A national postal operator is renewing its parcel halls. Staff now push trolleys between conveyors that stand at many heights, and lift full containers by hand. The operator needs an autonomous mobile robot with a powered conveyor on top that raises and lowers, so that it can take a container at one station and hand it over at another.

The halls are dry and heated, with paper dust, sealed concrete floors, and people walking everywhere. The robots are bought by public tender, about 200 a year. Bidders must show how each figure below is reached. The operator's own fitters do the repairs with hand tools, and wearing parts must be sold on the open market. This is a mid-priced machine: price counts, but so does a stopped line.

The maker is a sheet-metal and machining shop. At this volume it can't pay for moulds or press tools, and its deburring drum takes pieces up to 300 mm long.

| Need | Target or limit |
|---|---|
| Load | 100 kg, on 400 x 300 to 800 x 600 mm |
| Station heights (given) | 550 to 1,500 mm |
| Load arriving off centre | up to 8 mm |
| Speeds: travel, conveying, lifting | 1.5, 0.4, 0.1 m/s |
| Length and width | 1,000 mm each at most |
| Height | 1,900 mm at most |
| Turning on the spot | in a 1,200 mm aisle |
| Own mass | 200 kg at most |
| Stop from full speed, fully loaded | within 1.5 m, also if power fails |
| Floor hollows under a wheel | 5 mm, without losing drive |
| Push on whatever keeps the load aboard | 250 N, 60 mm above the conveying surface |
| Running time | 6 h a charge |
| Safety | ISO 3691-4 |

# The design

**950 mm of lift on a small footprint**

The stations set the stroke: 1,500 − 550 = 950 mm. Everything below the conveyor must fit under 550 mm, and both ends must stay open for the load. A scissor lift is the obvious first idea. With the longest arms the footprint allows, 1,000 mm, a single scissor would have to stand at 72 degrees or steeper to gain 950 mm, which leaves its feet about 310 mm apart under a raised load. One mast at the side would carry deck and load, some 1,400 N, on a lever of about 0.4 m. I choose two columns, one on each side. They stay out of the conveying path and share the load.

My mass budget is 150 kg, but I now expect nearer 170, of which the deck is about 44. I size on 170, so 270 kg loaded.

The lift carries (100 + 44) × 9.81 = 1,410 N, which at 0.1 m/s is 141 W. A self-locking screw at 35 % efficiency would eat a whole 400 W motor. Belts would be cheaper, but a broken one drops its side of the deck. I take a 16 x 10 ball screw in each column. One 1.27 Nm servo motor turns a cross shaft through a 3:1 toothed belt, and a mitre gearbox under each screw keeps both sides level. The screws need 1,410 × 0.01 / 2π = 2.2 Nm at the shaft, and the motor gives 3.8 before losses. Ball screws run back, so an 8 Nm spring-applied brake sits on the shaft itself, where a broken belt can't bypass it. Fully raised, about 1,080 mm of screw stands in compression. With a 13 mm core it buckles near 2.5 kN and carries 0.7.

The hard case for the arms is 100 kg on an end roller: 981 N × 0.396 m = 388 Nm, or 194 Nm for each arm. Screws in clearance holes would creep, so dowels carry it. The pair at the arm's back, 83 mm apart, takes 2.3 kN a pin, or 83 MPa in shear.

**Grip on an uneven floor**

Turning in the aisle calls for two driven wheels on the centre line, with a castor near each corner. Steered wheels would need more motors for the same turn. Rigid drive wheels would hang free over a 5 mm hollow, so each slides upright on two 20 mm posts under a 6.6 N/mm spring. Spring and drive weight give 337 + 63 = 400 N on the floor, and 240 N of grip at friction 0.6. In a 5 mm hollow 220 N remain. Braking 270 kg at 1.2 m/s² asks 162 N a wheel; motor and 20:1 gearbox give 23.5 Nm / 0.1 m = 235 N. The wheel has its own axle in two 6004 bearings 31 mm apart, so the gearbox carries no weight. At rest the outer bearing sees 400 × 74 / 31 = 955 N.

**Keeping the load aboard**

Ten 50 mm rollers at 88 mm pitch put at least three under a 300 mm base. Each half of the deck has one motor roller in its middle, linked to its neighbours by ribbed belts. Its 5 Nm brake holds 200 N at the roller's surface, and the load asks 100 × 1.2 = 120 N.

Two fingers at each end bar the way. A plate rising across the whole width would need a slot through everything there; fingers fold sideways into the gap behind the last roller. One gearmotor, a crank and a link move both, and a spring pulls them up. At 250 N, 130 mm above its pivot, a finger passes on 32.5 Nm. That is 115 MPa in its eye (14 x 11 mm of aluminium beside the pin) and about 121 MPa in the 14 mm pin.

Side guides close from 602 to 322 mm, because a load that stands off centre costs stability when raised. Right- and left-hand lead screws move them together. Sliding 100 kg sideways at friction 0.2 takes 196 N at the guides, and the 25 W gearmotor is rated for 300 N there. Its 600 N peak, if a jam puts it all on one of a guide's two carriers, would bring that carrier's 6 mm neck to yield, so the deck's controller holds it to its rated current: a jam then brings 300 N, and half that stress. The guides' ends flare by 4 degrees, which opens the mouth by 9 mm a side.

**Two hundred a year without moulds**

Laser and press brake make nearly everything large: a welded S235 chassis of 3 to 8 mm, 3 mm deck rails, and 5052 covers of 1.5 and 2 mm. That is why the covers are faceted. Most are too long for the drum, so their blanks are brushed flat before bending. Column spines and guides are extrusions, as a die is cheap beside a mould. One milling set-up cuts the spine's rail seat, its edge and the land for the screw's blocks, so that rail and screw lie parallel. Wheel carriers, arms and guide carriers are milled from 6061. The weldment won't be exact: shims take up its error at the lift drive and arms, and couplings in the cross shaft take 2 mm of offset.

Motors, gearboxes, screws, rails, rollers, castors, bearings and belts are bought in common sizes, as the tender wants.

**Power, leads and eyes**

The battery holds 25.6 V × 60 Ah = 1,536 Wh. I expect a mean of 180 W, and the robot goes to its dock at 25 %. Only two 6 mm leads climb to the deck, one for the motors' supply and one for bus, safety signals and logic supply, because the deck has its own controller. They run in an energy chain of 45 mm radius inside one column. A safety scanner at each end looks through a slot between skirt and hood, and each column carries two stop buttons.

**Putting it together, taking it apart**

The lift drive rises between the bulkheads into the welded chassis, then the wheel drives go in from below, followed by castors, electrics and base covers. The left column comes next, then the deck on its arm, then the right column, which closes the frame. The deck's leads are laid in from the side with their plugs on, and the remaining covers follow. For service a whole wheel drive drops out on four screws, once the robot is jacked up, the motor unplugged and the belly plate off. The lift belt comes off through a 14 mm gap between shaft ends, once the coupling's hubs are slid back and its disc is out. As this cuts one screw off from the brake, each column first needs a prop under the deck, still to be designed. It can stand on the chassis at the column's foot, but has to suit any height from 103 to 1,053 mm, since a belt may break anywhere. Until then the belt can't be changed safely.

**Against the brief**

- Load and heights: the stroke meets 550 and 1,500 mm. Motor, screws and the arms' pins hold 100 kg by the sums above; columns and deck rails are to be tested under it. A 300 mm side laid across the deck has 22 mm of play, since the guides stop at 322.
- Off-centre arrival: missed for a 600 mm load. The guides' mouth would take 10 mm, but the guard over the roller belts stands 2.5 mm proud of the rollers and begins 2 mm outside such a load. A sensor above each guide leaves a tall load 5 mm. The side rails must move out 8 mm each, with guard, belts, sensors and columns; that costs longer rollers, a wider chassis and 16 of the 114 mm of width to spare.
- Speeds: met on paper. The wheel motors reach 1.57 m/s at 3,000 rpm and the motor rollers 0.40 at 153 rpm; lifting at 0.1 takes 1,800 of its motor's 3,000 rpm.
- Size: met, 898 x 886 x 1,690 mm over screw heads and antennas. The wider deck makes it 902 wide.
- Turning: met for size. The sensors at the deck's corners sweep a circle of 1,100 mm, or 1,110 with the wider deck. Whether the columns' new safety sensors let it turn between walls is to be tested.
- Mass: met at about 170 kg, to be weighed.
- Stopping: the motors need 1.5² / (2 × 1.2) = 0.94 m, which leaves 0.37 s to react: to be tested. Without power, wheel brakes of 0.5 Nm would hold back 200 N, or 0.74 m/s², which takes 1.52 m plus their delay. So they have 0.6 Nm: 240 N, or 0.89 m/s², takes 1.27 m and leaves 0.15 s for their delay, to be tested. Still stronger brakes would stop it sooner, but also jolt a raised load harder.
- Hollows: the travel of 9 mm covers 5. Full braking there needs a friction of 162 / 367 = 0.44, to be tested on dusty floors.
- Push of 250 N: the pin holds, as C45 yields above 300 MPa. The finger isn't shown to: its pin's press fit, up to 0.05 mm, adds about 180 MPa at the eye's bore, and 6061-T6 yields near 240. A lighter fit or a thicker eye has to be worked out before release. At a guide's end the push puts 324 N on the nearer carrier, or 137 MPa in its neck, which holds. The blocks that the pins turn in, their dowels and the thin rails are to be tested.
- Running time: 1,152 Wh / 180 W = 6.4 h, but the mean is a guess, so 6 h isn't shown. The draw over a shift has to be measured; above 192 W it needs a larger battery.
- ISO 3691-4: to be tested. The columns and the posts behind the hoods hide a wedge beside each column that reaches about 190 mm out from its face. A safety sensor on each column must watch it and stop robot and lift while someone stands there. It must not see the walls of a 1,200 mm aisle, (1,200 − 902) / 2 = 149 mm away, so the wedge's tip, too narrow for a leg, stays unwatched; field and mounting are to be worked out.
- Repairs with hand tools: wheels and belts come off with screws (the lift belt only with the props in place), but the bearings of wheels and ball screws are pressed in or on. Pullers or ready-fitted spare units have to be chosen.
- Paper dust: brushes close the columns' slots; how often screws, scanners and sensors need cleaning is to be tested.
- Price: not costed; parts and hours have to be added up before the bid.

Two more weak spots stay open. Fully raised, I estimate that two castors lift at 1.7 m/s² sideways, and at 1.1 with a short load against the fingers. So the load is centred first, and raised travel is held to 0.3 m/s and to braking at 0.6 m/s² instead of 1.2. If power fails, the wheel brakes still slow it at 0.89, which is one more reason to centre the load. The columns' sway must be worked into these estimates before release; if a castor can then lift, the robot may travel only with its deck down. And without power the finger spring has only 22 N × 15.6 mm = 0.34 Nm to turn a 111:1 gearmotor backward, which must be tried on the first robot. The torque that this takes has to be measured and the spring chosen above it, or a raised load may be left without fingers.

The model that follows doesn't have the props, the side sensors, the chosen finger springs, the fingers' lighter fit or thicker eye, or the wider deck yet. The first four hold up its release, since people could be hurt without them. The wider deck has to be in by then too, as it moves columns and chassis.

design.py (build123d, millimetres) builds the pieces and their assembly, and ends with product, the parts list, where each made piece names the folder of its shop programs. Its other words: bodies: what moves as one, the first standing still; joins: how the copies of a body hold; joints: a tree, each at 0 in the pose drawn; stops: copies that meet at the end of a range; loops: pins that close a linkage; couples: gears, screws, belts and cables; rolls: how it runs on the floor; springs: their two ends; cables: drawn only; order: each copy with the way it comes from, and how far; show: about six seconds of the product at work; along: threaded on before the wire is fixed; bends: pressed aside as the other moves; carries: the load of its use; yearly: how many are made in a year; spec: the ratings, loads, sizes and flows of such a product; drives: what moves each axis; tools: tool points with their payload; tolerances: datums, sizes and fits that matter, by piece. Part 1 of 5:

FILE: design.py
"""Autonomous mobile robot for totes: differential drive, two lift columns, roller deck with load stops and powered guides.

It drives and conveys along X; the columns stand at +Y and -Y. What repeats after half a turn about Z
is drawn once, for the +X end or the +Y side. Frame and cover sheets have the robot's origin as theirs.
"""

import functools
import math
from collections import defaultdict

from build123d import *


X, Y, Z = Vector(1, 0, 0), Vector(0, 1, 0), Vector(0, 0, 1)
BOTH = (1, -1)

# ---------------------------------------------------------------- standard sizes
PITCH = {3: 0.5, 4: 0.7, 5: 0.8, 6: 1, 8: 1.25, 10: 1.5, 12: 1.75}  # ISO metric coarse
CLEAR = {3: 3.4, 4: 4.5, 5: 5.5, 6: 6.6, 8: 9, 10: 11}  # ISO 273, medium
BUTTON_HOLE = 22.3  # IEC 60947-5-1
CLINCH_HOLE, STANDOFF_HOLE = 6.4, 7.1  # for self-clinching M5 nuts, and M4 and M5 standoffs
KEYWAY = {3: (1.8, 1.4), 5: (3, 2.3), 6: (3.5, 2.8)}  # DIN 6885: depth in the shaft and in the hub
LEAD_IN, CENTRE_HOLE = 0.5, 2.5
DOWEL_D, DOWEL_L = 6, 16  # ISO 8734 m6, in H7 holes that are reamed through both pieces
CIRCLIPS = {14: (13.4, 1, 1.1), 20: (19, 1.2, 1.3)}  # DIN 471: groove diameter, thickness, groove width

# ---------------------------------------------------------------- base covers
# Covers, strips, rails and bulkheads are brushed as flat blanks: their cut edges are broken 0.2 to 0.5, and drawn square
COVER_T = 2
SIDE_Y = 347
RIDGE_X, CORNER, NOSE = 277, (341, 332), (449, 215)  # the plan of skirt and hood
COVER_X = 121  # skirt and hood begin beside the column
SKIRT_Z = (32, 151)
HOOD_Z0, HOOD_TOP, CORNER_TOP, NOSE_TOP = 178, 363, 295, 263
SIDE_SCREW_X = 132
SKIRT_SCREW_Z, HOOD_SCREW_Z = (48, 142), 346
POST_X, POST_SCREW_Z, POST_T = 170, 186, 5
POST_FEET = [(POST_X - 9, 308), (POST_X + 9, 308)]
TOP_SCREWS = [(135, s * 204) for s in BOTH]
TOP_COVER_X, TOP_NOTCH_Y = 154, 280
TOP_WINDOW = (196, 252)
PANEL_X = 139
PANEL_BUTTON_Z, PANEL_SOCKET_Z, PORT_Z = (319, 281), (244, 212), 281
PANEL_SCREW_Y, PANEL_SCREW_Z = 275, (258, 304)
HOOD_LEDS, HOOD_LED_PITCH, HOOD_LED_DROP, NOSE_LIGHT_Y = 6, 22, 13, 142
HOOD_LIGHT_L, HOOD_LIGHT_PLUG = 126, 44
LIGHT_W, LIGHT_DEPTH, LIGHT_BOARD_W, LIGHT_BOARD_GAP, BOARD_T = 16, 9, 13, 5, 1.6  # diffuser profile and its board

# ---------------------------------------------------------------- chassis
FLOOR_Z, FRAME_TOP = 40, 355
BULK_X, BULK_T, BULK_Y = 116, 3, 356
BULK_FACE = BULK_X + BULK_T
BELLY_SCREWS = [(s * 152, 49) for s in BOTH]
CASTOR_H, CASTOR_DECK_T = 120, 6
CASTOR_DECK_Z = CASTOR_H + CASTOR_DECK_T
CASTOR_X, CASTOR_Y, CASTOR_BOLTS = 305, 265, (80, 60)  # as far to the sides as they can swivel in the skirt
CASTOR_D, CASTOR_TRAIL = 80, 25
RIB_Y, RIB_END, RIB_H = 188, 360, (76, 16)  # a castor stands between its rib and the deck's flange
WEB_TOP, WEB_ARCH, WEB_WAY = 335, (46, 20), (82, 300)  # a web joins front and rear rib; its arch's half width at the gearbox and at the cross shaft
TRAY_X, TRAY_Y, TRAY_T = 305, 112, 3
TRAY_FLOOR = FLOOR_Z + TRAY_T
SEAT_Y, SEAT_T = 360, 8
SEAT_BOLTS = [(s * 98, z) for s in BOTH for z in (70, 200, 324)]
SEAT_DOWELS = [(-98, 100), (98, 255)]  # they keep the column upright; reamed through the spine, after welding
DUCT_X, DUCT_Z = 98, 292  # where the fixed leads enter a column's ducts
BULK_WAYS, BULK_WAY_D = [(s * y, z) for s in BOTH for y, z in ((112, 165), (235, 304))], 50  # for the cables

# ---------------------------------------------------------------- electrics
SCANNER_BACK, SCANNER_HEAD_X, SCAN_Z = 336, 391, 164.5
SCANNER_SCREWS = [(s * 36, z) for s in BOTH for z in (65, 113)]
SCANNER_FEET = [(316, s * 35) for s in BOTH]
BATTERY_X, BATTERY, BATTERY_PAD_T = 213, (170, 210, 280), 4  # the pad as squeezed, from 6
STRAP_FEET = [(BATTERY_X, s * 128) for s in BOTH]
COMPUTER_X, COMPUTER_SCREW_Y = 183, 93
PAD_X, PAD_Y, PAD_STUD_PITCH, PAD_T, PAD_BLOCK_T = 270, 52, 36, 6, 8
PAD_BLOCK_SCREWS = [(PAD_X + s * 15, 0) for s in BOTH]
DRIVER_Y, DRIVER_Z, DRIVER_SCREW_PITCH = 167, 262, 124
DIN_Z, DIN_L, DIN_SCREW_Y = 290, 262, 126  # EN 60715 rail, 35 x 7.5
MAIN_BOARD_IN = [(y, 27) for y in (24, 0, -24)] + [(70, 0)]  # M5 terminals: drive rail; returns of battery, charger and logic board
FUSE_Y, MAIN_BOARD_OUT = -4, [(y, -28) for y in (-48, -16, 16, 48)]  # plugs: right wheel, lift, deck, left wheel
MAIN_BOARD, MAIN_BOARD_Z, MAIN_BOARD_LIFT = (160, 90), 186, 12
MAIN_BOARD_HOLES = [(s * y, z) for s in BOTH for y, z in ((73, -38), (73, 38), (12, 39))]  # two stand by the terminals
LOGIC_BOARD, LOGIC_BOARD_AT, LOGIC_BOARD_PITCH = (68, 120), (302, 275), (56, 108)  # beside the left wheel's controller
LOGIC_PLUGS = {"battery": (-20, -6), "converter in": (19, -6), "pads": (25, -22), "socket": (25, -38), "converter out": (-26, 27),
               "safety": (19, 44), "bus": (19, 33), "computer": (19, 22), "front lights": (13, 11), "rear lights": (25, 11)}

# ---------------------------------------------------------------- wheel drive
# Each wheel slides upright on two posts, so that driving and braking leave its load as it is: 400 N, which grips with 240 N at friction 0.6.
WHEEL_D, WHEEL_W, WHEEL_Y, WHEEL_HUB = 200, 50, 259, 40  # WHEEL_Y: its inner face; it comes off its axle short of the column seat
AXLE_Z = WHEEL_D / 2
HUB_Y, HUB_T, HUB_HALF, HUB_LIP = 200, 50, 78, 3  # the wheel carrier
HUB_MID = HUB_Y + HUB_T / 2
WHEEL_TRAVEL = 9  # between the buffers, each way
GUIDE_POST_X, GUIDE_POST_D, GUIDE_POST_SEAT, BALL_BUSH = 58, 20, 6, (32, 80)  # LM20LUU: diameter, length
WHEEL_RATIO, GEARBOX_PCD, GEARBOX_PILOT = 20, 62, 4
GEARBOX_L, MOTOR_L, MOTOR_SQUARE, MOTOR_BRAKE_L, ENCODER_L = 70, 78, 60, 28, 17
HUB_SPACER_L = HUB_T - HUB_LIP - GEARBOX_PILOT - 2 * 12  # between two 6004
AXLE_KEYS = ((5, 20, 14, -12), (6, 28, 20, WHEEL_Y - HUB_Y + 19))  # width, length, shaft diameter, middle
SPRING_OD, SPRING_WIRE, SPRING_COILS, SPRING_FREE, SPRING_FITTED = 32, 3.5, 10, 121, 70  # 337 N, and the drive weighs 63 N
SPRING_RECESS, SPRING_FLANGE, BUFFER_H, DROOP_RING_H, WASHER_T = 4, 4, 20, 6, 4
SPRING_Z = AXLE_Z + BALL_BUSH[1] / 2 + HUB_LIP - SPRING_RECESS
BRIDGE_Z, BRIDGE_T, BRIDGE_HALF, LUG_T = SPRING_Z + SPRING_FITTED + SPRING_FLANGE, 15, 112, 8
BRIDGE_SCREWS = [(102, s * 14) for s in BOTH]
SPRING_POST_L = BRIDGE_Z - SPRING_Z - WHEEL_TRAVEL - BUFFER_H
GUIDE_POST_Z = AXLE_Z - BALL_BUSH[1] / 2 - WHEEL_TRAVEL - DROOP_RING_H
GUIDE_POST_L, GUIDE_POST_THREADS = BRIDGE_Z + GUIDE_POST_SEAT - GUIDE_POST_Z, ((10, 19), (8, 15))  # at its head and foot: size, depth

# ---------------------------------------------------------------- lift
LIFT_STROKE, LIFT_OVERRUN = 950, 12
SHAFT_Z, SHAFT_D, SHAFT_GROUND, SHAFT_HALF = 250, 15, 14.96, 350
COUPLING_Y, COUPLING_D, COUPLING_HUB, COUPLING_DISC = 277, 40, 19, 12  # one at each column takes 2 mm of offset; a loosened hub levels the deck
COUPLING_SCREW = (13.5, 11)  # from the axis, and from the hub's inner face
SHAFT_GAP = COUPLING_DISC + 2  # the belt is changed through it
CROSS_SHAFT, STUB_SHAFT = (SHAFT_GAP / 2 - COUPLING_Y, COUPLING_Y - SHAFT_GAP / 2), (COUPLING_Y + SHAFT_GAP / 2, SHAFT_HALF)
SHAFT_KEYS = (-90, 54, 334)  # pulley, brake, mitre gearbox
CARRIER_Z, CARRIER_Y, CARRIER_T = 186, 74, 6  # it goes in with room for a shim at each bulkhead
CARRIER_SCREWS = [(s * 40, 161) for s in BOTH]
LIFT_TEETH, LIFT_BELT_PITCH, LIFT_CENTRES, LIFT_BELT_Y = (20, 60), 5, 94.65, -86  # HTD 400-5M-15
LIFT_MOTOR = (LIFT_CENTRES * math.cos(math.radians(45)), SHAFT_Z + LIFT_CENTRES * math.sin(math.radians(45)))
MOTOR_PCD, BRAKE_PCD, FLANGE_UNIT_BOLTS = 70, 90, 53
SAFETY_WASHER_T = 0.7  # under the flange units' screws, whose tips stay so far off the brake
MOTOR_SPIGOT, MOTOR_SHAFT, MOTOR_KEY_Z = (50, 3), (14, 35), 22  # a 60 mm servo flange: diameter, length
BRAKE_L, SHAFT_ENCODER = 43, (58, 22)
SCREW_Y, SCREW_LEAD = 398, 10
SPINE_Z, SPINE_WEB_Y, SPINE_WEB_T, SPINE_WING_T, SPINE_BAY = (40, 1550), 424, 4, 5, 81
SPINE_LAND, SPINE_RELIEF, SPINE_STOCK = 30, 0.5, 1  # the ball screw's blocks stand on a land; it is milled in one set-up with the rail's seat and edge
RAIL_X, RAIL_SEAT_Y, RAIL_Z, RAIL_L, RAIL_PITCH = 54, 404, 320, 1200, 60
RAIL_HOLES = [RAIL_Z + RAIL_PITCH / 2 + k * RAIL_PITCH for k in range(RAIL_L // RAIL_PITCH)]
CARRIAGE_H, CARRIAGE_L, CARRIAGE_Z, CARRIAGE_BOLTS = 30, 50.5, (382, 505), (32, 36)
PLATE_Y, PLATE_T, PLATE_Z = RAIL_SEAT_Y - CARRIAGE_H, 10, (341, 546)
FIXED_BEARING_W, BEARING_FLOAT = 15.9, 1  # a 3201 carries the screw; the 6201 at its head floats so far each way
BLOCKS = {"Foot block": (1, 32, (7, 25), FIXED_BEARING_W), "Head block": (-1, 18, (9,), 10 + 2 * BEARING_FLOAT)}  # the way its seat opens, height, rows of screws, seat
BEARING_CAP_T, BEARING_CAP_SCREWS = 3, [(s * 22, -3) for s in BOTH]
BLOCK_SCREW_X, LIFT_BUFFER = 21, (RAIL_X, 372)
FOOT_BLOCK_TOP = PLATE_Z[0] - LIFT_OVERRUN - BUFFER_H
HEAD_BLOCK_Z = PLATE_Z[1] + LIFT_STROKE + LIFT_OVERRUN + BUFFER_H
BLOCK_Z = {"Foot block": FOOT_BLOCK_TOP, "Head block": HEAD_BLOCK_Z}
NUT_Z, NUT_HOUSING_X, NUT_HOUSING_H, NUT_PCD = 436, 28, 40, 38
NUT_HOUSING_SCREWS = [(s * 20, NUT_Z + 22) for s in BOTH]
MITRE_CUBE, MITRE_SCREWS = 52, [(a * 20, b * 20) for a in BOTH for b in BOTH]
LIFT_ARM_Z, LIFT_ARM_W, SHIM_T = (465, 591), 30, 1  # the shims are picked from 0.2 to 2, to suit the weldment
STEM_TOP, STEM_FILLET = 564, 8  # on the upper buffer the stem is 30 mm under the cap's lip; a finger needs 25 (ISO 13854)
# 100 kg on an end roller is 194 Nm at each lift arm: 1.2 kN on each dowel of its crossbar, 2.3 kN on each at its back, without friction
CROSSBAR_HALF, CROSSBAR_Z, CROSSBAR_T, CROSSBAR_FILLET = 92, 560, 13, 20
CROSSBAR_SCREWS, CROSSBAR_DOWELS = ([(s * x, 580) for s in BOTH for x in row] for row in ((30, 60), (82,)))
LIFT_ARM_BACK_Z, LIFT_ARM_DOWEL_Z = (491, 540), (473, 556)
LIFT_ARM_WAY, LIFT_ARM_WAY_H, LIFT_ARM_WAY_X = (-10.5, 515.5), 24, -6  # the deck's leads are laid into a notch from the side, with their plugs on: its height and floor
LIMIT_Y, LIMIT_REACH, LIMIT_NOSE = 391, CARRIAGE_L / 2 + LIFT_OVERRUN / 2, 6  # a carriage's steel trips them halfway from the stroke's end to the buffer
LIMIT_Z = (CARRIAGE_Z[0] - LIMIT_REACH, CARRIAGE_Z[1] + LIFT_STROKE + LIMIT_REACH)
DECK_LEAD_D, CHAIN_H, CHAIN_W = 6, 15, 23
CHAIN_R = 7.5 * DECK_LEAD_D  # the loop hangs under the carriage plate, in front of the ball screw
CHAIN_X = (CHAIN_H / 2 - SPINE_BAY, CHAIN_H / 2 - SPINE_BAY + 2 * CHAIN_R)
CHAIN_Y, CHAIN_BOTTOM, CHAIN_FIXED_Z, CHAIN_BRACKET = 375.5, 329, 900, 20
CHAIN_MOVING_Z = CHAIN_BOTTOM + CHAIN_R
CHAIN_FIXED_SCREW, CHAIN_MOVING_SCREW, CHAIN_WAY = (394, CHAIN_FIXED_Z - 10), (26.5, 414), (396, 990)
LEAD_RISE_X, LEAD_RUN_Z = -47, 413  # from the chain's end the leads run under the carriage plate, and up beside it
LEAD_GUARD_Y, LEAD_GUARD_T, LEAD_GUARD_SCREWS = 382, 2, [(SCREW_Y, NUT_Z + z) for z in (11, 29)]
LEAD_TIES, TIE_W, TIE_T = [((LEAD_RISE_X, 440), Z), ((LEAD_RISE_X, 486), Z), ((-15, LEAD_RUN_Z), X)], 3.6, 1.1  # where, and the way of the leads there
COUPLER_X, COUPLER_Y, COUPLER_L = 92, 378, 80  # plugs in the ducts
COUPLER_Z = {"deck supply": 400, "deck bus": 580, "pod": 780}
MOTOR_SLIDE = 2  # each way, to tension the lift belt

# ---------------------------------------------------------------- column covers
COLUMN_T = 1.5
COLUMN_X, COLUMN_FRONT_X, COLUMN_Y, COLUMN_SHOULDER_Y = 117.5, 68, 440, 422
COLUMN_INNER_Y = SEAT_Y - COLUMN_T
COLUMN_Z0, COLUMN_TOP, COLUMN_SHOULDER_TOP = 34, 1580, 1560
CAP_SCREWS = [(s * 46, 1549) for s in BOTH]
COLUMN_SCREW_Y, COLUMN_SCREW_Z = 374, (110, 640, 1400)
STRIP_Z, STRIP_SCREW_Z = (368, 1555), (400, 960, 1520)
COLUMN_LIGHT_L, COLUMN_LIGHT_Z, COLUMN_LIGHT_SLOT = 315, 1030, 7
COLUMN_LEDS, COLUMN_LED_PITCH, COLUMN_LIGHT_PLUG = 12, 26, -130  # the plug is a flat one, whose lead leaves along the board, clear of the spine
POD_X, POD_Y, POD_Z = 172, (372, 420), (871, 1027, 1145, 1188)
POD_MID = sum(POD_Y) / 2
POD_SCREW_Y, POD_SCREW_Z, POD_WAY = 409, (1020, 1130), (391, 1080)
STOP_BUTTON_Z, POD_BUTTON_Z = 1107, 1057
POD_BACK_SCREW = (159, 1134)  # into a tab of the pod
ANTENNA_Y, ANTENNA_H = 400, 110

# ---------------------------------------------------------------- deck
ROLLER_TOP, ROLLER_D, ROLLER_PITCH, ROLLERS = 550, 50, 88, 10
ROLLER_Z = ROLLER_TOP - ROLLER_D / 2
ROLLER_X = [(k - (ROLLERS - 1) / 2) * ROLLER_PITCH for k in range(ROLLERS)]
MOTOR_ROLLERS = (2, 7)  # one in the middle of each half: no belt pulls more than half of a tote
ROLLER_BELTS = [k for k in range(ROLLERS - 1) if k != ROLLERS // 2 - 1]  # each from this roller to the next
ROLLER_HEAD_D, BELT_TRACKS, ROLLER_BELT_W = 43, (-305, -314), 7  # both tracks lie under the belt guard
MOTOR_STUB, TORQUE_PLATE, TORQUE_SCREW_PITCH = 11, (24, 48, 8), 32  # a motor roller's hexagon ends inside the rail, so that its lead has room to turn
MOTOR_ROLLER_WAY = (176, 512)  # where that lead comes back in
DECK_RAIL_Y, DECK_RAIL_T, DECK_RAIL_TOP = 322, 3, 598
DECK_RAIL_OUT = DECK_RAIL_Y + DECK_RAIL_T
STANDOFF_L = 15
DECK_Y = DECK_RAIL_OUT + STANDOFF_L + COVER_T
DECK_X, DECK_CHAMFER, DECK_Z0, DECK_WAIST_Z, DECK_SEAM_Z, DECK_END_TOP = 446, 42, 461, 498, 536, 546
DECK_SCREW_X, DECK_SCREW_Z = (141, 232, 323), (515, 584)
TRIM_TOP, TRIM_CREASE, TRIM_NOTCH = 604, 550, (279, 315, 569)
BARRIER_X, BARRIER_Z = 297, 580
END_SENSOR_X, END_SENSOR_Z, END_SENSOR_PITCH = 423, 568, 20
MAST_X, MAST_FEET = 352, [(-8, 565), (12, 565)]  # brackets of the location sensor and the code reader
MAST_SENSOR_Z, MAST_SENSOR_SCREWS = 649, [(-7, 5), (25, -31)]  # from the sensor's middle
MAST_SENSORS = {"Location sensor": (64, 38), "Code reader": (40, 30)}
GUARD_Z, GUARD_SCREW_X, GUARD_SCREW_Z = 551, (-385, -110, 110, 385), 566
CROSS_X, CROSS_T, CROSS_Z, CROSS_FLANGE = 415, 3, (453, 502), 42  # an angle
PIVOT_BLOCK, PIVOT_BLOCK_Y, PIVOT_BLOCK_Z = (30, 40, 4), 112, CROSS_Z[0] + CROSS_T  # its section with the edges' radius, its inner end and underside
PIVOT_BLOCK_X, PIVOT_BLOCK_SCREW_Y = CROSS_X - CROSS_T - PIVOT_BLOCK[0] / 2, (135, 260)
CROSS_SCREWS, CROSS_DOWELS = ([(s * 7.5, 488), (-s * 7.5, 469)] for s in BOTH)  # in a block's end, on its diagonals
DECK_TRAY_X, DECK_TRAY_Z, DECK_TRAY_SCREWS = 100, 458, [(s * 70, 478) for s in BOTH]
DECK_DRIVER_Y, DECK_WAYS = 170, ((80, 499), (330, 486))  # the controller; the holes for the sensors' leads on the lead side and, beyond the belts, on the belt side
END_EYES = ((-63, 28), (80, 18))  # openings in the end covers: y, diameter; the first looks for the station before a finger folds across it
END_EYE_Z = 489
CORNER_SCREW, CORNER_SCREW_Z, CORNER_TAB = 16, 528, (25, 24)  # in the deck covers' chamfers: how far along its tab, height, and the tab's size

# guides and their width drive
GUIDE_Y, GUIDE_Z, GUIDE_H, GUIDE_T, GUIDE_TRAVEL = 301, 614, 30, 12, 140
GUIDE_HALF, GUIDE_FLARE_X, GUIDE_FLARE, GUIDE_FLARE_R = 421, 287, 4, 200
WIDTH_X = 3 * ROLLER_PITCH
WIDTH_SCREW_Z, WIDTH_ROD_Z, WIDTH_LEAD, WIDTH_TEETH = 484, 530, 3, 24
SLIDE_Y, SLIDE_W, ROD_BUSH_L = (237, 307), 24, 20
NUT_BOSS_Y, NUT_BOSS_TOP = 278, 504  # a carrier is cut back round the lead screw, to pass over its pulley
ROD_GAP = 3  # the guide rod ends on a washer; with that out, a roller belt passes between rod and rail
GUIDE_ROD_L = 2 * DECK_RAIL_Y - ROD_GAP
GUIDE_ROD_D, GUIDE_ROD_GROUND = 12, 11.95  # with its chrome it is f7, in ISO 2795 bushes that are H7 once pressed in
SCREW_PLATE_T, SCREW_PLATE_Z, SCREW_SLIDE = 3, 507, 1.5  # the lead screws slide so far each way, to tension their belts
WIDTH_BELT_Y, PULLEY_BELT = (-311, -300), 14  # front and rear, close to the screws' bearings; a pulley's first belt from the end of its hub
WIDTH_MOTOR_Y = WIDTH_BELT_Y[1] + PULLEY_BELT + 7.5
WIDTH_MOTOR_FEET = [(s * 22, WIDTH_MOTOR_Y - 21) for s in BOTH]
GEARMOTOR_PCD = 26

# load stops
FINGER_X, FINGER_Y, FINGER_TOP, FINGER_STEP, FINGER_W, FINGER_T = 426, 150, 622, 588, 20, (11, 14)
FINGER_Z, FINGER_EYE_R, CRANK_R, CRANK_Y, CRANK_T = 480, 14, 22, 22, 8
FINGER_PIN_D, FINGER_PIN_L, FINGER_PIN_HEAD = 14, 60, (18, 2.4)  # fast in the finger; it turns in a bush at each face of the pivot block
FINGER_PIN_CLIP = FINGER_X + FINGER_T[0] - (PIVOT_BLOCK_X - PIVOT_BLOCK[0] / 2 - 1)  # from its head to the inner bush's flange
CRANK_PIN = CRANK_R * math.cos(math.radians(45))  # with the fingers up, each pin lies this far beside and below its pivot
LINK_X, LINK_T, LINK_W, LINK_END = 420.5, 5, 10, 182
FINGER_REST, FINGER_REST_D = 28, 8  # the pin under a finger's tail: distance from the pivot, diameter
RETURN_OD, RETURN_WIRE, RETURN_COILS, RETURN_FREE, RETURN_FITTED = 10, 1.3, 64, 99, 114
RETURN_Z = FINGER_Z - CRANK_PIN
RETURN_ANCHOR_Y = LINK_END + RETURN_FITTED + 3.5


# ================================================================ features
def facing(point, way, across=None):
    """A place whose z points along way, and whose x points along across."""
    way = Vector(way)
    return Location(Plane(Vector(point), across or (Y if abs(way.X) > 0.9 else X - way * way.dot(X)), way))


def on_x(x, points):
    return [(x, y, z) for y, z in points]


def on_y(y, points):
    return [(x, y, z) for x, z in points]


def on_z(z, points):
    return [(x, y, z) for x, y in points]


def grid(across, along, centre=(0, 0)):
    return [(centre[0] + a * across / 2, centre[1] + b * along / 2) for a in BOTH for b in BOTH]


def circle(pcd, count=4, start=45, centre=(0, 0)):
    turns = [math.radians(start + k * 360 / count) for k in range(count)]
    return [(centre[0] + pcd / 2 * math.cos(a), centre[1] + pcd / 2 * math.sin(a)) for a in turns]


def mirrored(half):
    """An outline that is symmetric in its first coordinate, from one half."""
    return half + [(-u, v) for u, v in half[::-1]]


def holes(points, way, d, depth):
    """Round holes that reach depth to each side of their points."""
    with Locations(*[facing(p, way) for p in points]):
        Hole(d / 2, depth)


def window(centre, way, across, w, h, r, depth):
    with BuildSketch(Plane(Vector(centre), across, way)) as opening:
        RectangleRounded(w, h, r)
    extrude(opening.sketch, amount=depth, both=True, mode=Mode.SUBTRACT)


def turned(*profile):
    """A body of revolution about z, from its (radius, z) corners."""
    with BuildPart() as body:
        with BuildSketch(Plane.XZ):
            Polygon(*profile, align=None)
        revolve(axis=Axis.Z)
    return body.part


def tube(outer, inner, z0, z1):
    return turned((inner / 2, z0), (outer / 2, z0), (outer / 2, z1), (inner / 2, z1))


def block(x, y, z, mode=Mode.ADD):
    """A box between two values on each axis."""
    with Locations((sum(x) / 2, sum(y) / 2, sum(z) / 2)):
        Box(x[1] - x[0], y[1] - y[0], z[1] - z[0], mode=mode)


def sink(points, way, *profile):
    """Takes a body of revolution out at each point; its z points out of the face."""
    tool = turned(*profile)
    with Locations(*[facing(p, way) for p in points]):
        add(tool, mode=Mode.SUBTRACT)


def tapped(points, way, d, depth):
    """Blind threads, drilled three pitches deeper."""
    core, deep = (d - PITCH[d]) / 2, depth + 3 * PITCH[d]
    sink(points, way, (0, 0), (d / 2, 0), (d / 2, -depth), (core, -depth), (core, -deep), (0, -deep - 0.6 * core))


def drilled(points, way, d, depth):
    """Blind holes that end in the drill's point."""
    sink(points, way, (0, 0), (d / 2, 0), (d / 2, -depth), (0, -depth - 0.3 * d))


def lead_in(points, way, d, size=LEAD_IN):
    sink(points, way, (0, 0), (d / 2 + size, 0), (d / 2, -size), (0, -size))


def shaft_keyway(width, length, d, middle):
    """A DIN 6885 keyway on the +x side of a shaft along z."""
    with BuildSketch(Plane((d / 2, 0, middle), Z, X)) as slot:
        SlotOverall(length, width)
    extrude(slot.sketch, amount=-KEYWAY[width][0], mode=Mode.SUBTRACT)


def hub_keyway(width, d, z):
    block((0, d / 2 + KEYWAY[width][1]), (-width / 2, width / 2), z, Mode.SUBTRACT)


def two_circles(r1, r2, centres):
    """The outline round a circle at the origin and another on +x."""
    a = math.acos((r1 - r2) / centres)
    p, q = (r1 * math.cos(a), r1 * math.sin(a)), (centres + r2 * math.cos(a), r2 * math.sin(a))
    with BuildSketch() as outline:
        with BuildLine():
            Line(p, q)
            ThreePointArc(q, (centres + r2, 0), (q[0], -q[1]))
            Line((q[0], -q[1]), (p[0], -p[1]))
            ThreePointArc((p[0], -p[1]), (-r1, 0), p)
        make_face()
    return outline.sketch


def wall(a, b, way):
    """The panel that rises along way from the edge a to b."""
    return [Vector(a), Vector(b), Vector(b) + way, Vector(a) + way]


def sides(panel):
    return list(zip(panel, panel[1:] + panel[:1]))


def normal(panel):
    return sum((a.cross(b) for a, b in sides(panel)), Vector()).normalized()


def common_edge(first, second):
    """The numbers of two sides of these panels that lie on one another, or None."""
    for i, (a, b) in enumerate(sides(first)):
        way = (b - a).normalized()
        for j, ends in enumerate(sides(second)):
            low, high = sorted((p - a).dot(way) for p in ends)
            if all((p - a).cross(way).length < 1e-6 for p in ends) and min(high, (b - a).length) - max(low, 0) > 1:
                return i, j


def set_back(panel, by):
    """The panel with each side moved inward by its own amount."""
    up, lines, corners = normal(panel), sides(panel), []
    for k, corner in enumerate(panel):
        before, after = (up.cross(b - a).normalized() for a, b in (lines[k - 1], lines[k]))
        cos = before.dot(after)
        corners.append(corner + (before * (by[k - 1] - by[k] * cos) + after * (by[k] - by[k - 1] * cos)) / (1 - cos * cos))
    return corners


def fold(t, inward, *panels, radius=None):
    """Bent sheet from the sharp-cornered panels of one of its faces; the metal lies inward of the first.

    Each further panel is bent from the first earlier one that it meets. Where it meets others there is a seam.
    """
    radius, panels = radius or t, [[Vector(p) for p in panel] for panel in panels]
    if normal(panels[0]).dot(inward) > 0:
        panels[0].reverse()
    back, bends = [[0] * len(panel) for panel in panels], []
    for k, panel in enumerate(panels):
        for count, n in enumerate([n for n in range(k) if common_edge(panels[n], panel)]):
            i, j = common_edge(panels[n], panel)
            (a, b), (c, d) = sides(panels[n])[i], sides(panel)[j]
            if count == 0 and (b - a).dot(d - c) > 0:
                panel.reverse()
                i, j = common_edge(panels[n], panel)
            angle = normal(panels[n]).get_angle(normal(panel))
            convex = normal(panels[n]).cross(normal(panel)).dot(b - a) > 0
            slope = math.tan(math.radians(angle / 2))
            back[n][i] = back[k][j] = t * slope + 0.15 if count else (radius + t * convex) * slope
            if count == 0:
                bends.append((n, i, k, j, angle, convex))
    flats = [set_back(panel, by) for panel, by in zip(panels, back)]
    solids = [Solid.extrude(Face(Wire.make_polygon(flat)), normal(flat) * -t) for flat in flats]
    bent = {side for bend in bends for side in (bend[:2], bend[2:4])}
    for n, i, k, j, angle, convex in bends:
        (a, b), (c, d), out = sides(flats[n])[i], sides(flats[k])[j], normal(flats[n])
        way = (b - a).normalized()
        first, last = (0.75 * t * ((n, (i + step) % len(flats[n])) in bent or (k, (j - step) % len(flats[k])) in bent) for step in (-1, 1))  # corner reliefs
        start, end = a + way * max(first, (d - a).dot(way)), a + way * min((b - a).length - last, (c - a).dot(way))
        axis = Axis(a - out * (radius + t), way) if convex else Axis(a + out * radius, -way)
        solids.append(Solid.revolve(Face(Wire.make_polygon(wall(start, end, out * -t))), angle, axis))
    return solids[0].fuse(*solids[1:], tol=1e-4).clean() if bends else solids[0]


# ================================================================ base covers
def hood_lights():
    """Places of one hood half's four light rows, on the sheet's inner face: x along the row, z outward."""
    places = []
    for s in BOTH:
        corner, nose = Vector(CORNER[0], s * CORNER[1], CORNER_TOP), Vector(NOSE[0], s * NOSE[1], NOSE_TOP)
        along = (nose - corner).normalized()
        out = along.cross(Z * -s).normalized()
        places.append(facing((corner + nose) / 2 - Z * HOOD_LED_DROP - out * COVER_T, out, along))
        places.append(facing((NOSE[0] - COVER_T, s * NOSE_LIGHT_Y, NOSE_TOP - HOOD_LED_DROP), X, Y))
    return places


@functools.cache
def hood_half():
    start, ridge, corner, nose = ([Vector(x, s * y, z) for s in BOTH] for x, y, z in (
        (COVER_X, SIDE_Y, HOOD_TOP), (RIDGE_X, SIDE_Y, HOOD_TOP), (*CORNER, CORNER_TOP), (*NOSE, NOSE_TOP)))

    def upright(a, b):
        return [a, b, (b.X, b.Y, HOOD_Z0), (a.X, a.Y, HOOD_Z0)]

    with BuildPart() as hood:
        add(fold(COVER_T, -Z, [start[0], ridge[0], ridge[1], start[1]], *map(upright, start, ridge),
                 [ridge[0], nose[0], nose[1], ridge[1]], *zip(ridge, corner, nose), upright(*nose),
                 *map(upright, ridge, corner), *map(upright, corner, nose)))
        holes(on_z(HOOD_TOP, TOP_SCREWS), Z, CLEAR[5], 3)
        for s in BOTH:
            holes(on_y(s * SIDE_Y, [(SIDE_SCREW_X, HOOD_SCREW_Z), (POST_X, POST_SCREW_Z)]), Y, CLEAR[5], 3)
        with Locations(*hood_lights()):
            with GridLocations(HOOD_LED_PITCH, 0, HOOD_LEDS, 1):
                Hole(2.6, 3)
    return hood.part


def make_front_hood():
    with BuildPart() as hood:
        add(hood_half())
        window((COVER_X, -SIDE_Y, sum(PANEL_BUTTON_Z) / 2), Y, X, 112, 74, 2, 3)  # round the buttons
        window((COVER_X, -SIDE_Y, PANEL_SOCKET_Z[1]), Y, X, 74, 120, 2, 3)  # round the sockets
    return hood.part


def make_rear_hood():
    with BuildPart() as hood:
        add(hood_half())
        window((COVER_X, SIDE_Y, PORT_Z), Y, X, 94, 38, 18.9, 3)  # round the main switch
    return hood.part


def make_skirt():
    half = [(COVER_X, SIDE_Y), (RIDGE_X, SIDE_Y), CORNER, NOSE]
    plan = on_z(SKIRT_Z[0], half + [(x, -y) for x, y in half[::-1]])
    with BuildPart() as skirt:
        add(fold(COVER_T, -Y, *[wall(a, b, Z * (SKIRT_Z[1] - SKIRT_Z[0])) for a, b in zip(plan, plan[1:])]))
        holes([(SIDE_SCREW_X, s * SIDE_Y, z) for s in BOTH for z in SKIRT_SCREW_Z], Y, CLEAR[5], 3)
    return skirt.part


def make_top_cover():
    with BuildPart() as cover:
        with BuildSketch(Plane.XY.offset(HOOD_TOP)):
            RectangleRounded(2 * TOP_COVER_X, 2 * (SIDE_Y - 2), 2)
            RectangleRounded(*TOP_WINDOW, 5, mode=Mode.SUBTRACT)
            with GridLocations(0, 2 * SIDE_Y, 1, 2):
                RectangleRounded(2 * BULK_X, 2 * (SIDE_Y - TOP_NOTCH_Y), 3, mode=Mode.SUBTRACT)
        extrude(amount=COVER_T)
        holes([(s * x, y, HOOD_TOP) for s in BOTH for x, y in TOP_SCREWS], Z, CLEAR[5], 3)
    return cover.part


def make_top_window():
    with BuildPart() as pane:
        with BuildSketch():
            RectangleRounded(TOP_WINDOW[0] + 24, TOP_WINDOW[1] + 24, 8)
        extrude(amount=-3)
    return pane.part


def switch_panel(side, outline):
    """A panel behind the hood's side, with a flange for the bulkhead."""
    y, (z0, z1) = side * (SIDE_Y - COVER_T), (outline[0][1], outline[-1][1])
    with BuildPart() as panel:
        add(fold(COVER_T, Y * -side, on_y(y, outline), wall((BULK_FACE, y, z0), (BULK_FACE, y, z1), Y * -side * 80)))
        holes([(BULK_FACE, side * PANEL_SCREW_Y, z) for z in PANEL_SCREW_Z], X, CLEAR[5], 3)
    return panel.part


def make_service_panel():
    with BuildPart() as panel:
        add(switch_panel(-1, [(BULK_FACE, HOOD_Z0), (161, HOOD_Z0), (161, 250), (182, 250), (182, 336), (BULK_FACE, 336)]))
        holes([(PANEL_X, -SIDE_Y, z) for z in PANEL_BUTTON_Z + PANEL_SOCKET_Z], Y, BUTTON_HOLE, 5)
    return panel.part


def make_switch_panel():
    with BuildPart() as panel:
        add(switch_panel(1, [(BULK_FACE, PORT_Z - 35), (175, PORT_Z - 35), (175, PORT_Z + 35), (BULK_FACE, PORT_Z + 35)]))
        holes([(PANEL_X, SIDE_Y, PORT_Z)], Y, BUTTON_HOLE, 5)
    return panel.part


def make_hood_post():
    y = SIDE_Y - COVER_T
    with BuildPart() as post:
        add(fold(POST_T, Z, on_z(CASTOR_DECK_Z, [(POST_X - 17, 298), (POST_X + 17, 298), (POST_X + 17, y), (POST_X - 17, y)]),
                 wall((POST_X - 7, y, CASTOR_DECK_Z), (POST_X + 7, y, CASTOR_DECK_Z), Z * (POST_SCREW_Z + 9 - CASTOR_DECK_Z))))
        holes(on_z(CASTOR_DECK_Z, POST_FEET), Z, CLEAR[5], POST_T)
        holes([(POST_X, y, POST_SCREW_Z)], Y, 5, POST_T)
    return post.part


def diffuser_section(rib):
    """A channel whose legs have slots for the light board; its face lies on z = 0, a rib fills the cover's slot."""
    w, slot = LIGHT_W / 2, LIGHT_BOARD_W / 2 + 0.1
    top, bottom = -LIGHT_BOARD_GAP + 0.2, -LIGHT_BOARD_GAP - BOARD_T
    half = [(w, 0), (w, -LIGHT_DEPTH), (w - 2.2, -LIGHT_DEPTH), (w - 2.2, bottom), (slot, bottom), (slot, top), (w - 2.2, top), (w - 2.2, -1.5)]
    return mirrored([(COLUMN_LIGHT_SLOT / 2 - 0.3, rib), (COLUMN_LIGHT_SLOT / 2 - 0.3, 0)] * bool(rib) + half)


def diffuser(length, rib):
    with BuildPart() as strip:
        with BuildSketch(Plane.YZ):
            Polygon(*diffuser_section(rib), align=None)
        extrude(amount=length / 2, both=True)
    return strip.part


def make_hood_diffuser():
    return diffuser(HOOD_LIGHT_L, 0)


def make_column_diffuser():
    return diffuser(COLUMN_LIGHT_L, COLUMN_T)


def bare_board(length, width):
    with BuildPart() as board:
        Box(length, width, BOARD_T, align=(Align.CENTER, Align.CENTER, Align.MIN))
    return board.part


def make_hood_light_board():
    return bare_board(HOOD_LIGHT_L, LIGHT_BOARD_W)


def make_column_light_board():
    return bare_board(COLUMN_LIGHT_L, LIGHT_BOARD_W)


def make_distribution_board():
    with BuildPart() as board:
        add(bare_board(*MAIN_BOARD))
        holes(on_z(0, MAIN_BOARD_HOLES), Z, 4.3, 2)
        holes([(x, FUSE_Y, 0) for x, _ in MAIN_BOARD_OUT], Z, 2.4, 2)  # for the fuse holders' pegs
    return board.part


def make_logic_board():
    with BuildPart() as board:
        add(bare_board(*LOGIC_BOARD))
        holes(on_z(0, grid(*LOGIC_BOARD_PITCH)), Z, 4.3, 2)
    return board.part


# ================================================================ column covers
def column_light(s):
    """Place of the light strip on the inner face of a facet: x up, z outward."""
    front, shoulder = Vector(s * COLUMN_FRONT_X, COLUMN_Y, COLUMN_LIGHT_Z), Vector(s * COLUMN_X, COLUMN_SHOULDER_Y, COLUMN_LIGHT_Z)
    out = (shoulder - front).cross(Z * -s).normalized()
    return facing((front + shoulder) / 2 - out * COLUMN_T, out, Z)


def make_column_cover():
    front, shoulder, inner = ([Vector(s * x, y, z) for s in BOTH] for x, y, z in (
        (COLUMN_FRONT_X, COLUMN_Y, COLUMN_TOP), (COLUMN_X, COLUMN_SHOULDER_Y, COLUMN_SHOULDER_TOP), (COLUMN_X, COLUMN_INNER_Y, COLUMN_SHOULDER_TOP)))

    def upright(a, b):
        return [a, b, (b.X, b.Y, COLUMN_Z0), (a.X, a.Y, COLUMN_Z0)]

    with BuildPart() as cover:
        add(fold(COLUMN_T, -Y, upright(*front), *map(upright, front, shoulder), *map(upright, shoulder, inner), radius=2))
        holes(on_y(COLUMN_Y, CAP_SCREWS), Y, CLEAR[5], 2)
        for s in BOTH:
            holes(on_x(s * COLUMN_X, [(COLUMN_SCREW_Y, z) for z in COLUMN_SCREW_Z] + [(POD_SCREW_Y, z) for z in POD_SCREW_Z]), X, CLEAR[5], 2)
            holes([(s * COLUMN_X, *POD_WAY)], X, 14, 2)
            with Locations(column_light(s)):
                Box(COLUMN_LIGHT_L + 0.6, COLUMN_LIGHT_SLOT, 4, mode=Mode.SUBTRACT)
    return cover.part


def make_column_cap():
    x, tip, front = COLUMN_FRONT_X - 1, COLUMN_X - COLUMN_T - 0.3, COLUMN_Y - COLUMN_T
    wings = [[(s * x, COLUMN_INNER_Y, COLUMN_TOP), (s * tip, COLUMN_INNER_Y, COLUMN_SHOULDER_TOP),
              (s * tip, COLUMN_SHOULDER_Y - 1.6, COLUMN_SHOULDER_TOP), (s * x, front - 0.2, COLUMN_TOP)] for s in BOTH]
    with BuildPart() as cap:
        add(fold(COLUMN_T, -Z, on_z(COLUMN_TOP, mirrored([(x, COLUMN_INNER_Y), (x, front)])), *wings,
                 wall((-62, front, COLUMN_TOP), (62, front, COLUMN_TOP), Z * -42),
                 wall((-62, COLUMN_INNER_Y, COLUMN_TOP), (62, COLUMN_INNER_Y, COLUMN_TOP), Z * -24), radius=2))
        holes(on_y(front, CAP_SCREWS), Y, CLINCH_HOLE, 2)
        holes([(0, ANTENNA_Y, COLUMN_TOP)], Z, CLEAR[6], 2)
    return cap.part


def make_inner_strip():
    with BuildPart() as strip:
        block((28, COLUMN_X - COLUMN_T - 0.3), (-COLUMN_T / 2, COLUMN_T / 2), STRIP_Z)
        holes([(DUCT_X, 0, z) for z in STRIP_SCREW_Z], Y, CLEAR[5], 2)
    return strip.part


def make_right_pod():
    x, y = COLUMN_X + COLUMN_T, POD_Y[1]
    side = on_y(y, zip((x, POD_X, POD_X, x), POD_Z))
    rim = [Vector(p) for p in side]
    rim[0], rim[3] = rim[0] + (rim[1] - rim[0]).normalized() * 7, rim[3] + (rim[2] - rim[3]).normalized() * 3
    (u, z), behind = POD_BACK_SCREW, POD_Y[0] + COLUMN_T
    lower, front, upper = (wall(a, b, Y * (POD_Y[0] - y)) for a, b in zip(rim, rim[1:]))
    front[2:3] = on_x(POD_X, [(behind, POD_Z[2]), (behind, z - 10), (POD_Y[0], z - 10)])
    with BuildPart() as pod:
        add(fold(COVER_T, -Y, side, lower, front, upper, wall((x, y, POD_SCREW_Z[0] - 12), (x, y, POD_SCREW_Z[1] + 12), Y * -19),
                 wall((POD_X, behind, z - 8), (POD_X, behind, z + 8), X * (u - 8 - POD_X))))
        holes([(u, behind, z)], Y, CLINCH_HOLE, 3)
        holes([(POD_X, POD_MID, z) for z in (STOP_BUTTON_Z, POD_BUTTON_Z)], X, BUTTON_HOLE, 3)
        holes([(x, POD_SCREW_Y, z) for z in POD_SCREW_Z], X, CLINCH_HOLE, 3)
    return pod.part


def make_left_pod():
    with BuildPart() as pod:
        add(make_right_pod().mirror(Plane.YZ))
    return pod.part


def make_right_pod_back():
    x, y = POD_X - COVER_T - 0.5, POD_Y[0]
    with BuildPart() as back:
        add(fold(COLUMN_T, Y, on_y(y, [(COLUMN_X, POD_Z[0] + 4), (x, POD_Z[1] + 1), (x, POD_Z[2] - 2), (COLUMN_X, POD_Z[3] - 3)]),
                 wall((COLUMN_X, y, POD_Z[0] + 24), (COLUMN_X, y, POD_Z[3] - 10), Y * 46), radius=2))
        holes([(COLUMN_X, POD_SCREW_Y, z) for z in POD_SCREW_Z], X, CLEAR[5], 2)
        holes([(COLUMN_X, *POD_WAY)], X, 14, 2)
        holes(on_y(y, [POD_BACK_SCREW]), Y, CLEAR[5], 2)
    return back.part


def make_left_pod_back():
    with BuildPart() as back:
        add(make_right_pod_back().mirror(Plane.YZ))
    return back.part


# ================================================================ deck covers and guides
def corner_tab():
    """Where the inner face of a side rail turns in behind the cover's chamfer, and the way that it goes on."""
    x = DECK_X + DECK_Y - DECK_CHAMFER - (COVER_T + DECK_RAIL_T) * math.sqrt(2) - DECK_RAIL_Y
    return Vector(x, DECK_RAIL_Y, CORNER_SCREW_Z), (X - Y).normalized()


def corner_screw(end, side):
    """Its place on the outer face of a chamfer, and the way out."""
    (root, along), out = corner_tab(), (X + Y).normalized()
    point = root + along * CORNER_SCREW + out * (DECK_RAIL_T + COVER_T)
    return tuple(Vector(end * v.X, side * v.Y, v.Z) for v in (point, out))

def make_deck_cover():
    x, y, low = DECK_X - DECK_CHAMFER, DECK_Y - DECK_CHAMFER, DECK_Z0 + 3
    start = LIFT_ARM_W / 2 + 3
    corners = [[(DECK_X, s * y, DECK_Z0), (DECK_X, s * y, DECK_END_TOP), (x, s * DECK_Y, DECK_SEAM_Z), (x, s * DECK_Y, low)] for s in BOTH]
    side = [(x, low), (x, DECK_SEAM_Z), (start, DECK_SEAM_Z), (start, DECK_WAIST_Z), (150, DECK_WAIST_Z)]
    with BuildPart() as cover:
        add(fold(COVER_T, -X, on_x(DECK_X, mirrored([(y, DECK_Z0), (y, DECK_END_TOP)])), *corners, *[on_y(s * DECK_Y, side) for s in BOTH]))
        holes([(x, s * DECK_Y, DECK_SCREW_Z[0]) for s in BOTH for x in DECK_SCREW_X], Y, CLEAR[5], 3)
        for y, d in END_EYES:
            holes([(DECK_X, y, END_EYE_Z)], X, d, 3)
        for s in BOTH:
            point, way = corner_screw(1, s)
            holes([point], way, CLEAR[5], 3)
    return cover.part


def make_deck_trim():
    (near, far, low), x = TRIM_NOTCH, DECK_X - DECK_CHAMFER
    face = mirrored([(x - 6, TRIM_CREASE), (x - 25, TRIM_TOP - 10), (far, TRIM_TOP - 3), (far, low), (near, low), (near, TRIM_TOP)])
    hem = [(s * (x - 6), DECK_Y, TRIM_CREASE) for s in BOTH] + [(s * x, DECK_Y - 2.5, DECK_SEAM_Z + 1) for s in (-1, 1)]
    with BuildPart() as trim:
        add(fold(COVER_T, -Y, on_y(DECK_Y, face), hem))
        holes([(s * x, DECK_Y, DECK_SCREW_Z[1]) for s in BOTH for x in DECK_SCREW_X], Y, CLEAR[5], 3)
        window((0, DECK_Y, STEM_TOP - 30), Y, X, LIFT_ARM_W + 6, 60 + 2 * STEM_FILLET, 1, 8)  # for the lift arm
    return trim.part


def guide_section():
    """Across the guide: depth from the face that the tote runs on, and height."""
    return [(0, -GUIDE_H / 2), (GUIDE_T, -GUIDE_H / 2), (GUIDE_T, -5), (GUIDE_T - 3, -5), (GUIDE_T - 3, 5), (GUIDE_T, 5), (GUIDE_T, GUIDE_H / 2), (0, GUIDE_H / 2)]


def guide_path():
    flare = (GUIDE_HALF - GUIDE_FLARE_X) * math.tan(math.radians(GUIDE_FLARE))
    return on_z(0, mirrored([(-GUIDE_HALF, flare), (-GUIDE_FLARE_X, 0)]))


def make_guide():
    with BuildPart() as guide:
        with BuildLine() as path:
            FilletPolyline(*guide_path(), radius=GUIDE_FLARE_R)
        with BuildSketch(Plane(path.line @ 0, Z.cross(path.line % 0), path.line % 0)):
            Polygon(*guide_section(), align=None)
        sweep()
        holes([(s * WIDTH_X, 0, 0) for s in BOTH], Y, 5, GUIDE_T)
    return guide.part


# ================================================================ chassis
DRIVER_SCREWS = [(s * DRIVER_Y, DRIVER_Z + k * DRIVER_SCREW_PITCH / 2) for s in BOTH for k in BOTH]
DIN_SCREWS = [(s * DIN_SCREW_Y, DIN_Z) for s in BOTH]
PANEL_SCREWS = {s: [(s * PANEL_SCREW_Y, z) for z in PANEL_SCREW_Z] for s in BOTH}
BOARD_POSTS = [(y, MAIN_BOARD_Z + z) for y, z in MAIN_BOARD_HOLES] + grid(*LOGIC_BOARD_PITCH, LOGIC_BOARD_AT)


def make_bulkhead():
    top = HOOD_TOP - COVER_T
    with BuildPart() as bulkhead:
        add(fold(BULK_T, X, on_x(BULK_X, mirrored([(BULK_Y, FLOOR_Z), (BULK_Y, top)])), *[wall((BULK_X, s * TRAY_Y, top), (BULK_X, s * 338, top), X * 33) for s in BOTH]))
        window((BULK_X, 0, 88), X, Y, 190, 64, 12, 4)
        for s in BOTH:
            window((BULK_X, s * 152, 87), X, Y, 56, 50, 12, 4)
            window((BULK_X, s * 310, 84), X, Y, 42, 56, 12, 4)
        holes(on_x(BULK_X, DRIVER_SCREWS + DIN_SCREWS + PANEL_SCREWS[1] + PANEL_SCREWS[-1]), X, CLINCH_HOLE, 4)
        window((BULK_X, 0, 290), X, Y, 190, 84, 12, 4)
        holes(on_x(BULK_X, BULK_WAYS + [(s * 305, 185) for s in BOTH]), X, BULK_WAY_D, 4)
        holes(on_x(BULK_X, BOARD_POSTS), X, STANDOFF_HOLE, 4)
        holes(on_x(BULK_X, CARRIER_SCREWS), X, CLEAR[6], 4)
        holes(on_x(BULK_X, BELLY_SCREWS), X, CLEAR[5], 4)
        holes(on_z(top, TOP_SCREWS), Z, CLINCH_HOLE, 4)
    return bulkhead.part


def make_column_seat():
    with BuildPart() as seat:
        block((-BULK_X, BULK_X), (SEAT_Y - SEAT_T, SEAT_Y), (FLOOR_Z, FRAME_TOP))
        window((0, SEAT_Y, 135), Y, X, 156, 146, 16, 9)
        holes([(0, SEAT_Y, SHAFT_Z)], Y, 60, 9)
        for s in BOTH:
            window((s * BULK_X, SEAT_Y, DUCT_Z), Y, X, 2 * (BULK_X - DUCT_X) + 28, 28, 13, 9)  # clears the duct's grommet
        holes(on_y(SEAT_Y, SEAT_BOLTS), Y, 8, 9)
        holes(on_y(SEAT_Y, SEAT_DOWELS), Y, DOWEL_D, 9)
    return seat.part


def make_gusset():
    with BuildPart() as gusset:
        block((-BULK_X, BULK_X), (TOP_NOTCH_Y - 12, SEAT_Y - SEAT_T), (FRAME_TOP - BULK_T, FRAME_TOP))
    return gusset.part


def make_castor_rib():
    with BuildPart() as rib:
        with BuildSketch(Plane.XZ):
            Polygon((BULK_FACE, CASTOR_H - RIB_H[0]), (RIB_END, CASTOR_H - RIB_H[1]), (RIB_END, CASTOR_H), (BULK_FACE, CASTOR_H), align=None)
        extrude(amount=BULK_T / 2, both=True)
    return rib.part


def make_bay_web():
    """Carries the castors' moment through the drive bay. Wheel drive and cross shaft come up into its arch."""
    (wide, narrow), foot = WEB_ARCH, CASTOR_H - RIB_H[0]
    with BuildPart() as web:
        with BuildSketch(Plane.XZ) as outline:
            Polygon(*mirrored([(BULK_X, WEB_TOP), (BULK_X, foot), (BULK_X - 16, foot), (wide, CASTOR_DECK_Z), (wide, SHAFT_Z - 26), (narrow, SHAFT_Z + narrow)]), align=None)
            fillet([v for v in outline.vertices() if abs(v.X) < wide + 1], 25)
        extrude(amount=BULK_T / 2, both=True)
        holes(on_y(0, mirrored([WEB_WAY])), Y, GROMMETS["Web grommet"][0], BULK_T)
    return web.part


def make_castor_deck():
    """The robot is jacked under the feet of its flanges, with the skirts off."""
    y, flange_end, inner, t = SIDE_Y - COVER_T, RIDGE_X - 5, TRAY_Y - TRAY_T, CASTOR_DECK_T
    half = [(TRAY_X - TRAY_T, inner), (BULK_FACE, inner), (BULK_FACE, y), (flange_end, y), (CORNER[0] - 3, CORNER[1] - 5),
            (NOSE[0] - 4, NOSE[1] - 2), (NOSE[0] - 4, 63), (SCANNER_BACK - 6.5, 63)]
    flange = [(BULK_FACE, CASTOR_DECK_Z), (flange_end, CASTOR_DECK_Z), (flange_end, CASTOR_DECK_Z - 42), (150, FLOOR_Z - 2), (BULK_FACE, FLOOR_Z - 2)]
    with BuildPart() as deck:
        add(fold(t, -Z, on_z(CASTOR_DECK_Z, half + [(x, -v) for x, v in half[::-1]]), *[on_y(s * y, flange) for s in BOTH]))
        fillet([deck.edges().filter_by(Axis.Z).sort_by_distance((half[0][0], s * inner, CASTOR_H))[0] for s in BOTH], 10)
        for s in BOTH:
            holes(on_z(CASTOR_DECK_Z, grid(*CASTOR_BOLTS, (CASTOR_X, s * CASTOR_Y))), Z, CLEAR[8], t)
            holes([(x, s * v, CASTOR_DECK_Z) for x, v in POST_FEET], Z, 5, t)
            holes([(SIDE_SCREW_X, s * y, SKIRT_SCREW_Z[0])], Y, 5, t)
            for x, v, *size in ((186, 247, 100, 84), (212, 160, 150, 32), (379, 127, 104, 100)):
                window((x, s * v, CASTOR_DECK_Z), Z, X, *size, 15, t)
        holes(on_z(CASTOR_DECK_Z, SCANNER_FEET + STRAP_FEET), Z, 6, t)
    return deck.part


def make_tray():
    floor = on_z(FLOOR_Z, [(BULK_FACE, TRAY_Y), (TRAY_X, TRAY_Y), (TRAY_X, -TRAY_Y), (BULK_FACE, -TRAY_Y)])
    with BuildPart() as tray:
        add(fold(TRAY_T, Z, floor, *[wall(a, b, Z * (CASTOR_H - FLOOR_Z)) for a, b in zip(floor, floor[1:])]))
        holes([(COMPUTER_X, s * COMPUTER_SCREW_Y, FLOOR_Z) for s in BOTH], Z, CLINCH_HOLE, 4)
        holes(on_z(FLOOR_Z, PAD_BLOCK_SCREWS), Z, CLEAR[5], 4)
        for s in BOTH:
            window((PAD_X, s * PAD_Y, FLOOR_Z), Z, X, 28, PAD_STUD_PITCH + 28, 10, 4)  # keeps the charging studs clear of the steel
    return tray.part


def make_belly_plate():
    x, y, z = BULK_X - SHIM_T, WHEEL_Y - 6, FLOOR_Z - 8
    with BuildPart() as plate:
        add(fold(COVER_T, Z, on_z(z, mirrored([(x, -y), (x, y)])), *[wall((s * x, -180, z), (s * x, 180, z), Z * 25) for s in BOTH]))
        holes([(s * x, v, w) for s in BOTH for v, w in BELLY_SCREWS], X, CLINCH_HOLE, 3)
    return plate.part


def make_cover_tab():
    with BuildPart() as tab:
        block((BULK_FACE - SIDE_SCREW_X, 12), (-CASTOR_DECK_T, 0), (-9, 9))
        holes([(0, 0, 0)], Y, 5, CASTOR_DECK_T)
    return tab.part


def make_scanner_bracket():
    top = CASTOR_DECK_Z + 3
    with BuildPart() as bracket:
        add(fold(3, -X, on_x(SCANNER_BACK, mirrored([(52, 50), (52, top)])), wall((SCANNER_BACK, -52, top), (SCANNER_BACK, 52, top), X * -31)))
        holes(on_x(SCANNER_BACK, SCANNER_SCREWS), X, CLEAR[5], 4)
        holes(on_z(top, SCANNER_FEET), Z, CLEAR[6], 4)
    return bracket.part


def flat_bar(thick, wide, radius, *corners):
    """Bent flat bar, through the corners of its centre line."""
    with BuildPart() as bar:
        with BuildLine() as path:
            FilletPolyline(*corners, radius=radius)
        first, second = (Vector(b) - Vector(a) for a, b in zip(corners, corners[1:3]))
        with BuildSketch(Plane(corners[0], second, first)):
            Rectangle(thick, wide)
        sweep()
    return bar.part


def battery_strap_bar():
    y, top, foot = BATTERY[1] / 2 + 4, TRAY_FLOOR + BATTERY[2] + BATTERY_PAD_T + 1, CASTOR_DECK_Z + 1
    return 2, 40, 4, *on_x(BATTERY_X, mirrored([(y + 31, foot), (y, foot), (y, top)]))


def make_battery_strap():
    with BuildPart() as strap:
        add(flat_bar(*battery_strap_bar()))
        holes(on_z(CASTOR_DECK_Z, STRAP_FEET), Z, CLEAR[6], 3)
    return strap.part


def make_charging_block():
    with BuildPart() as insulator:
        with BuildSketch():
            RectangleRounded(56, 2 * PAD_Y + 80, 6)
        extrude(amount=-PAD_BLOCK_T)
        holes([(0, s * PAD_Y + k * PAD_STUD_PITCH / 2, 0) for s in BOTH for k in BOTH], Z, CLEAR[6], 9)
        holes([(x - PAD_X, y, 0) for x, y in PAD_BLOCK_SCREWS], Z, CLEAR[5], 9)
    return insulator.part


def make_charging_pad():
    studs = [(0, k * PAD_STUD_PITCH / 2, -PAD_T) for k in BOTH]
    with BuildPart() as pad:
        with BuildSketch():
            RectangleRounded(44, 68, 6)
        extrude(amount=-PAD_T)
        holes(studs, Z, CLEAR[6], 7)
        lead_in(studs, -Z, CLEAR[6], (2.24 * 6 - CLEAR[6]) / 2)
    return pad.part


# ================================================================ wheel drive
def make_drive_lug():
    with BuildPart() as lug:
        block((BRIDGE_SCREWS[0][0] - 14, BULK_X), (-30, 30), (0, LUG_T))
        holes(on_z(0, BRIDGE_SCREWS), Z, 8, LUG_T)
    return lug.part
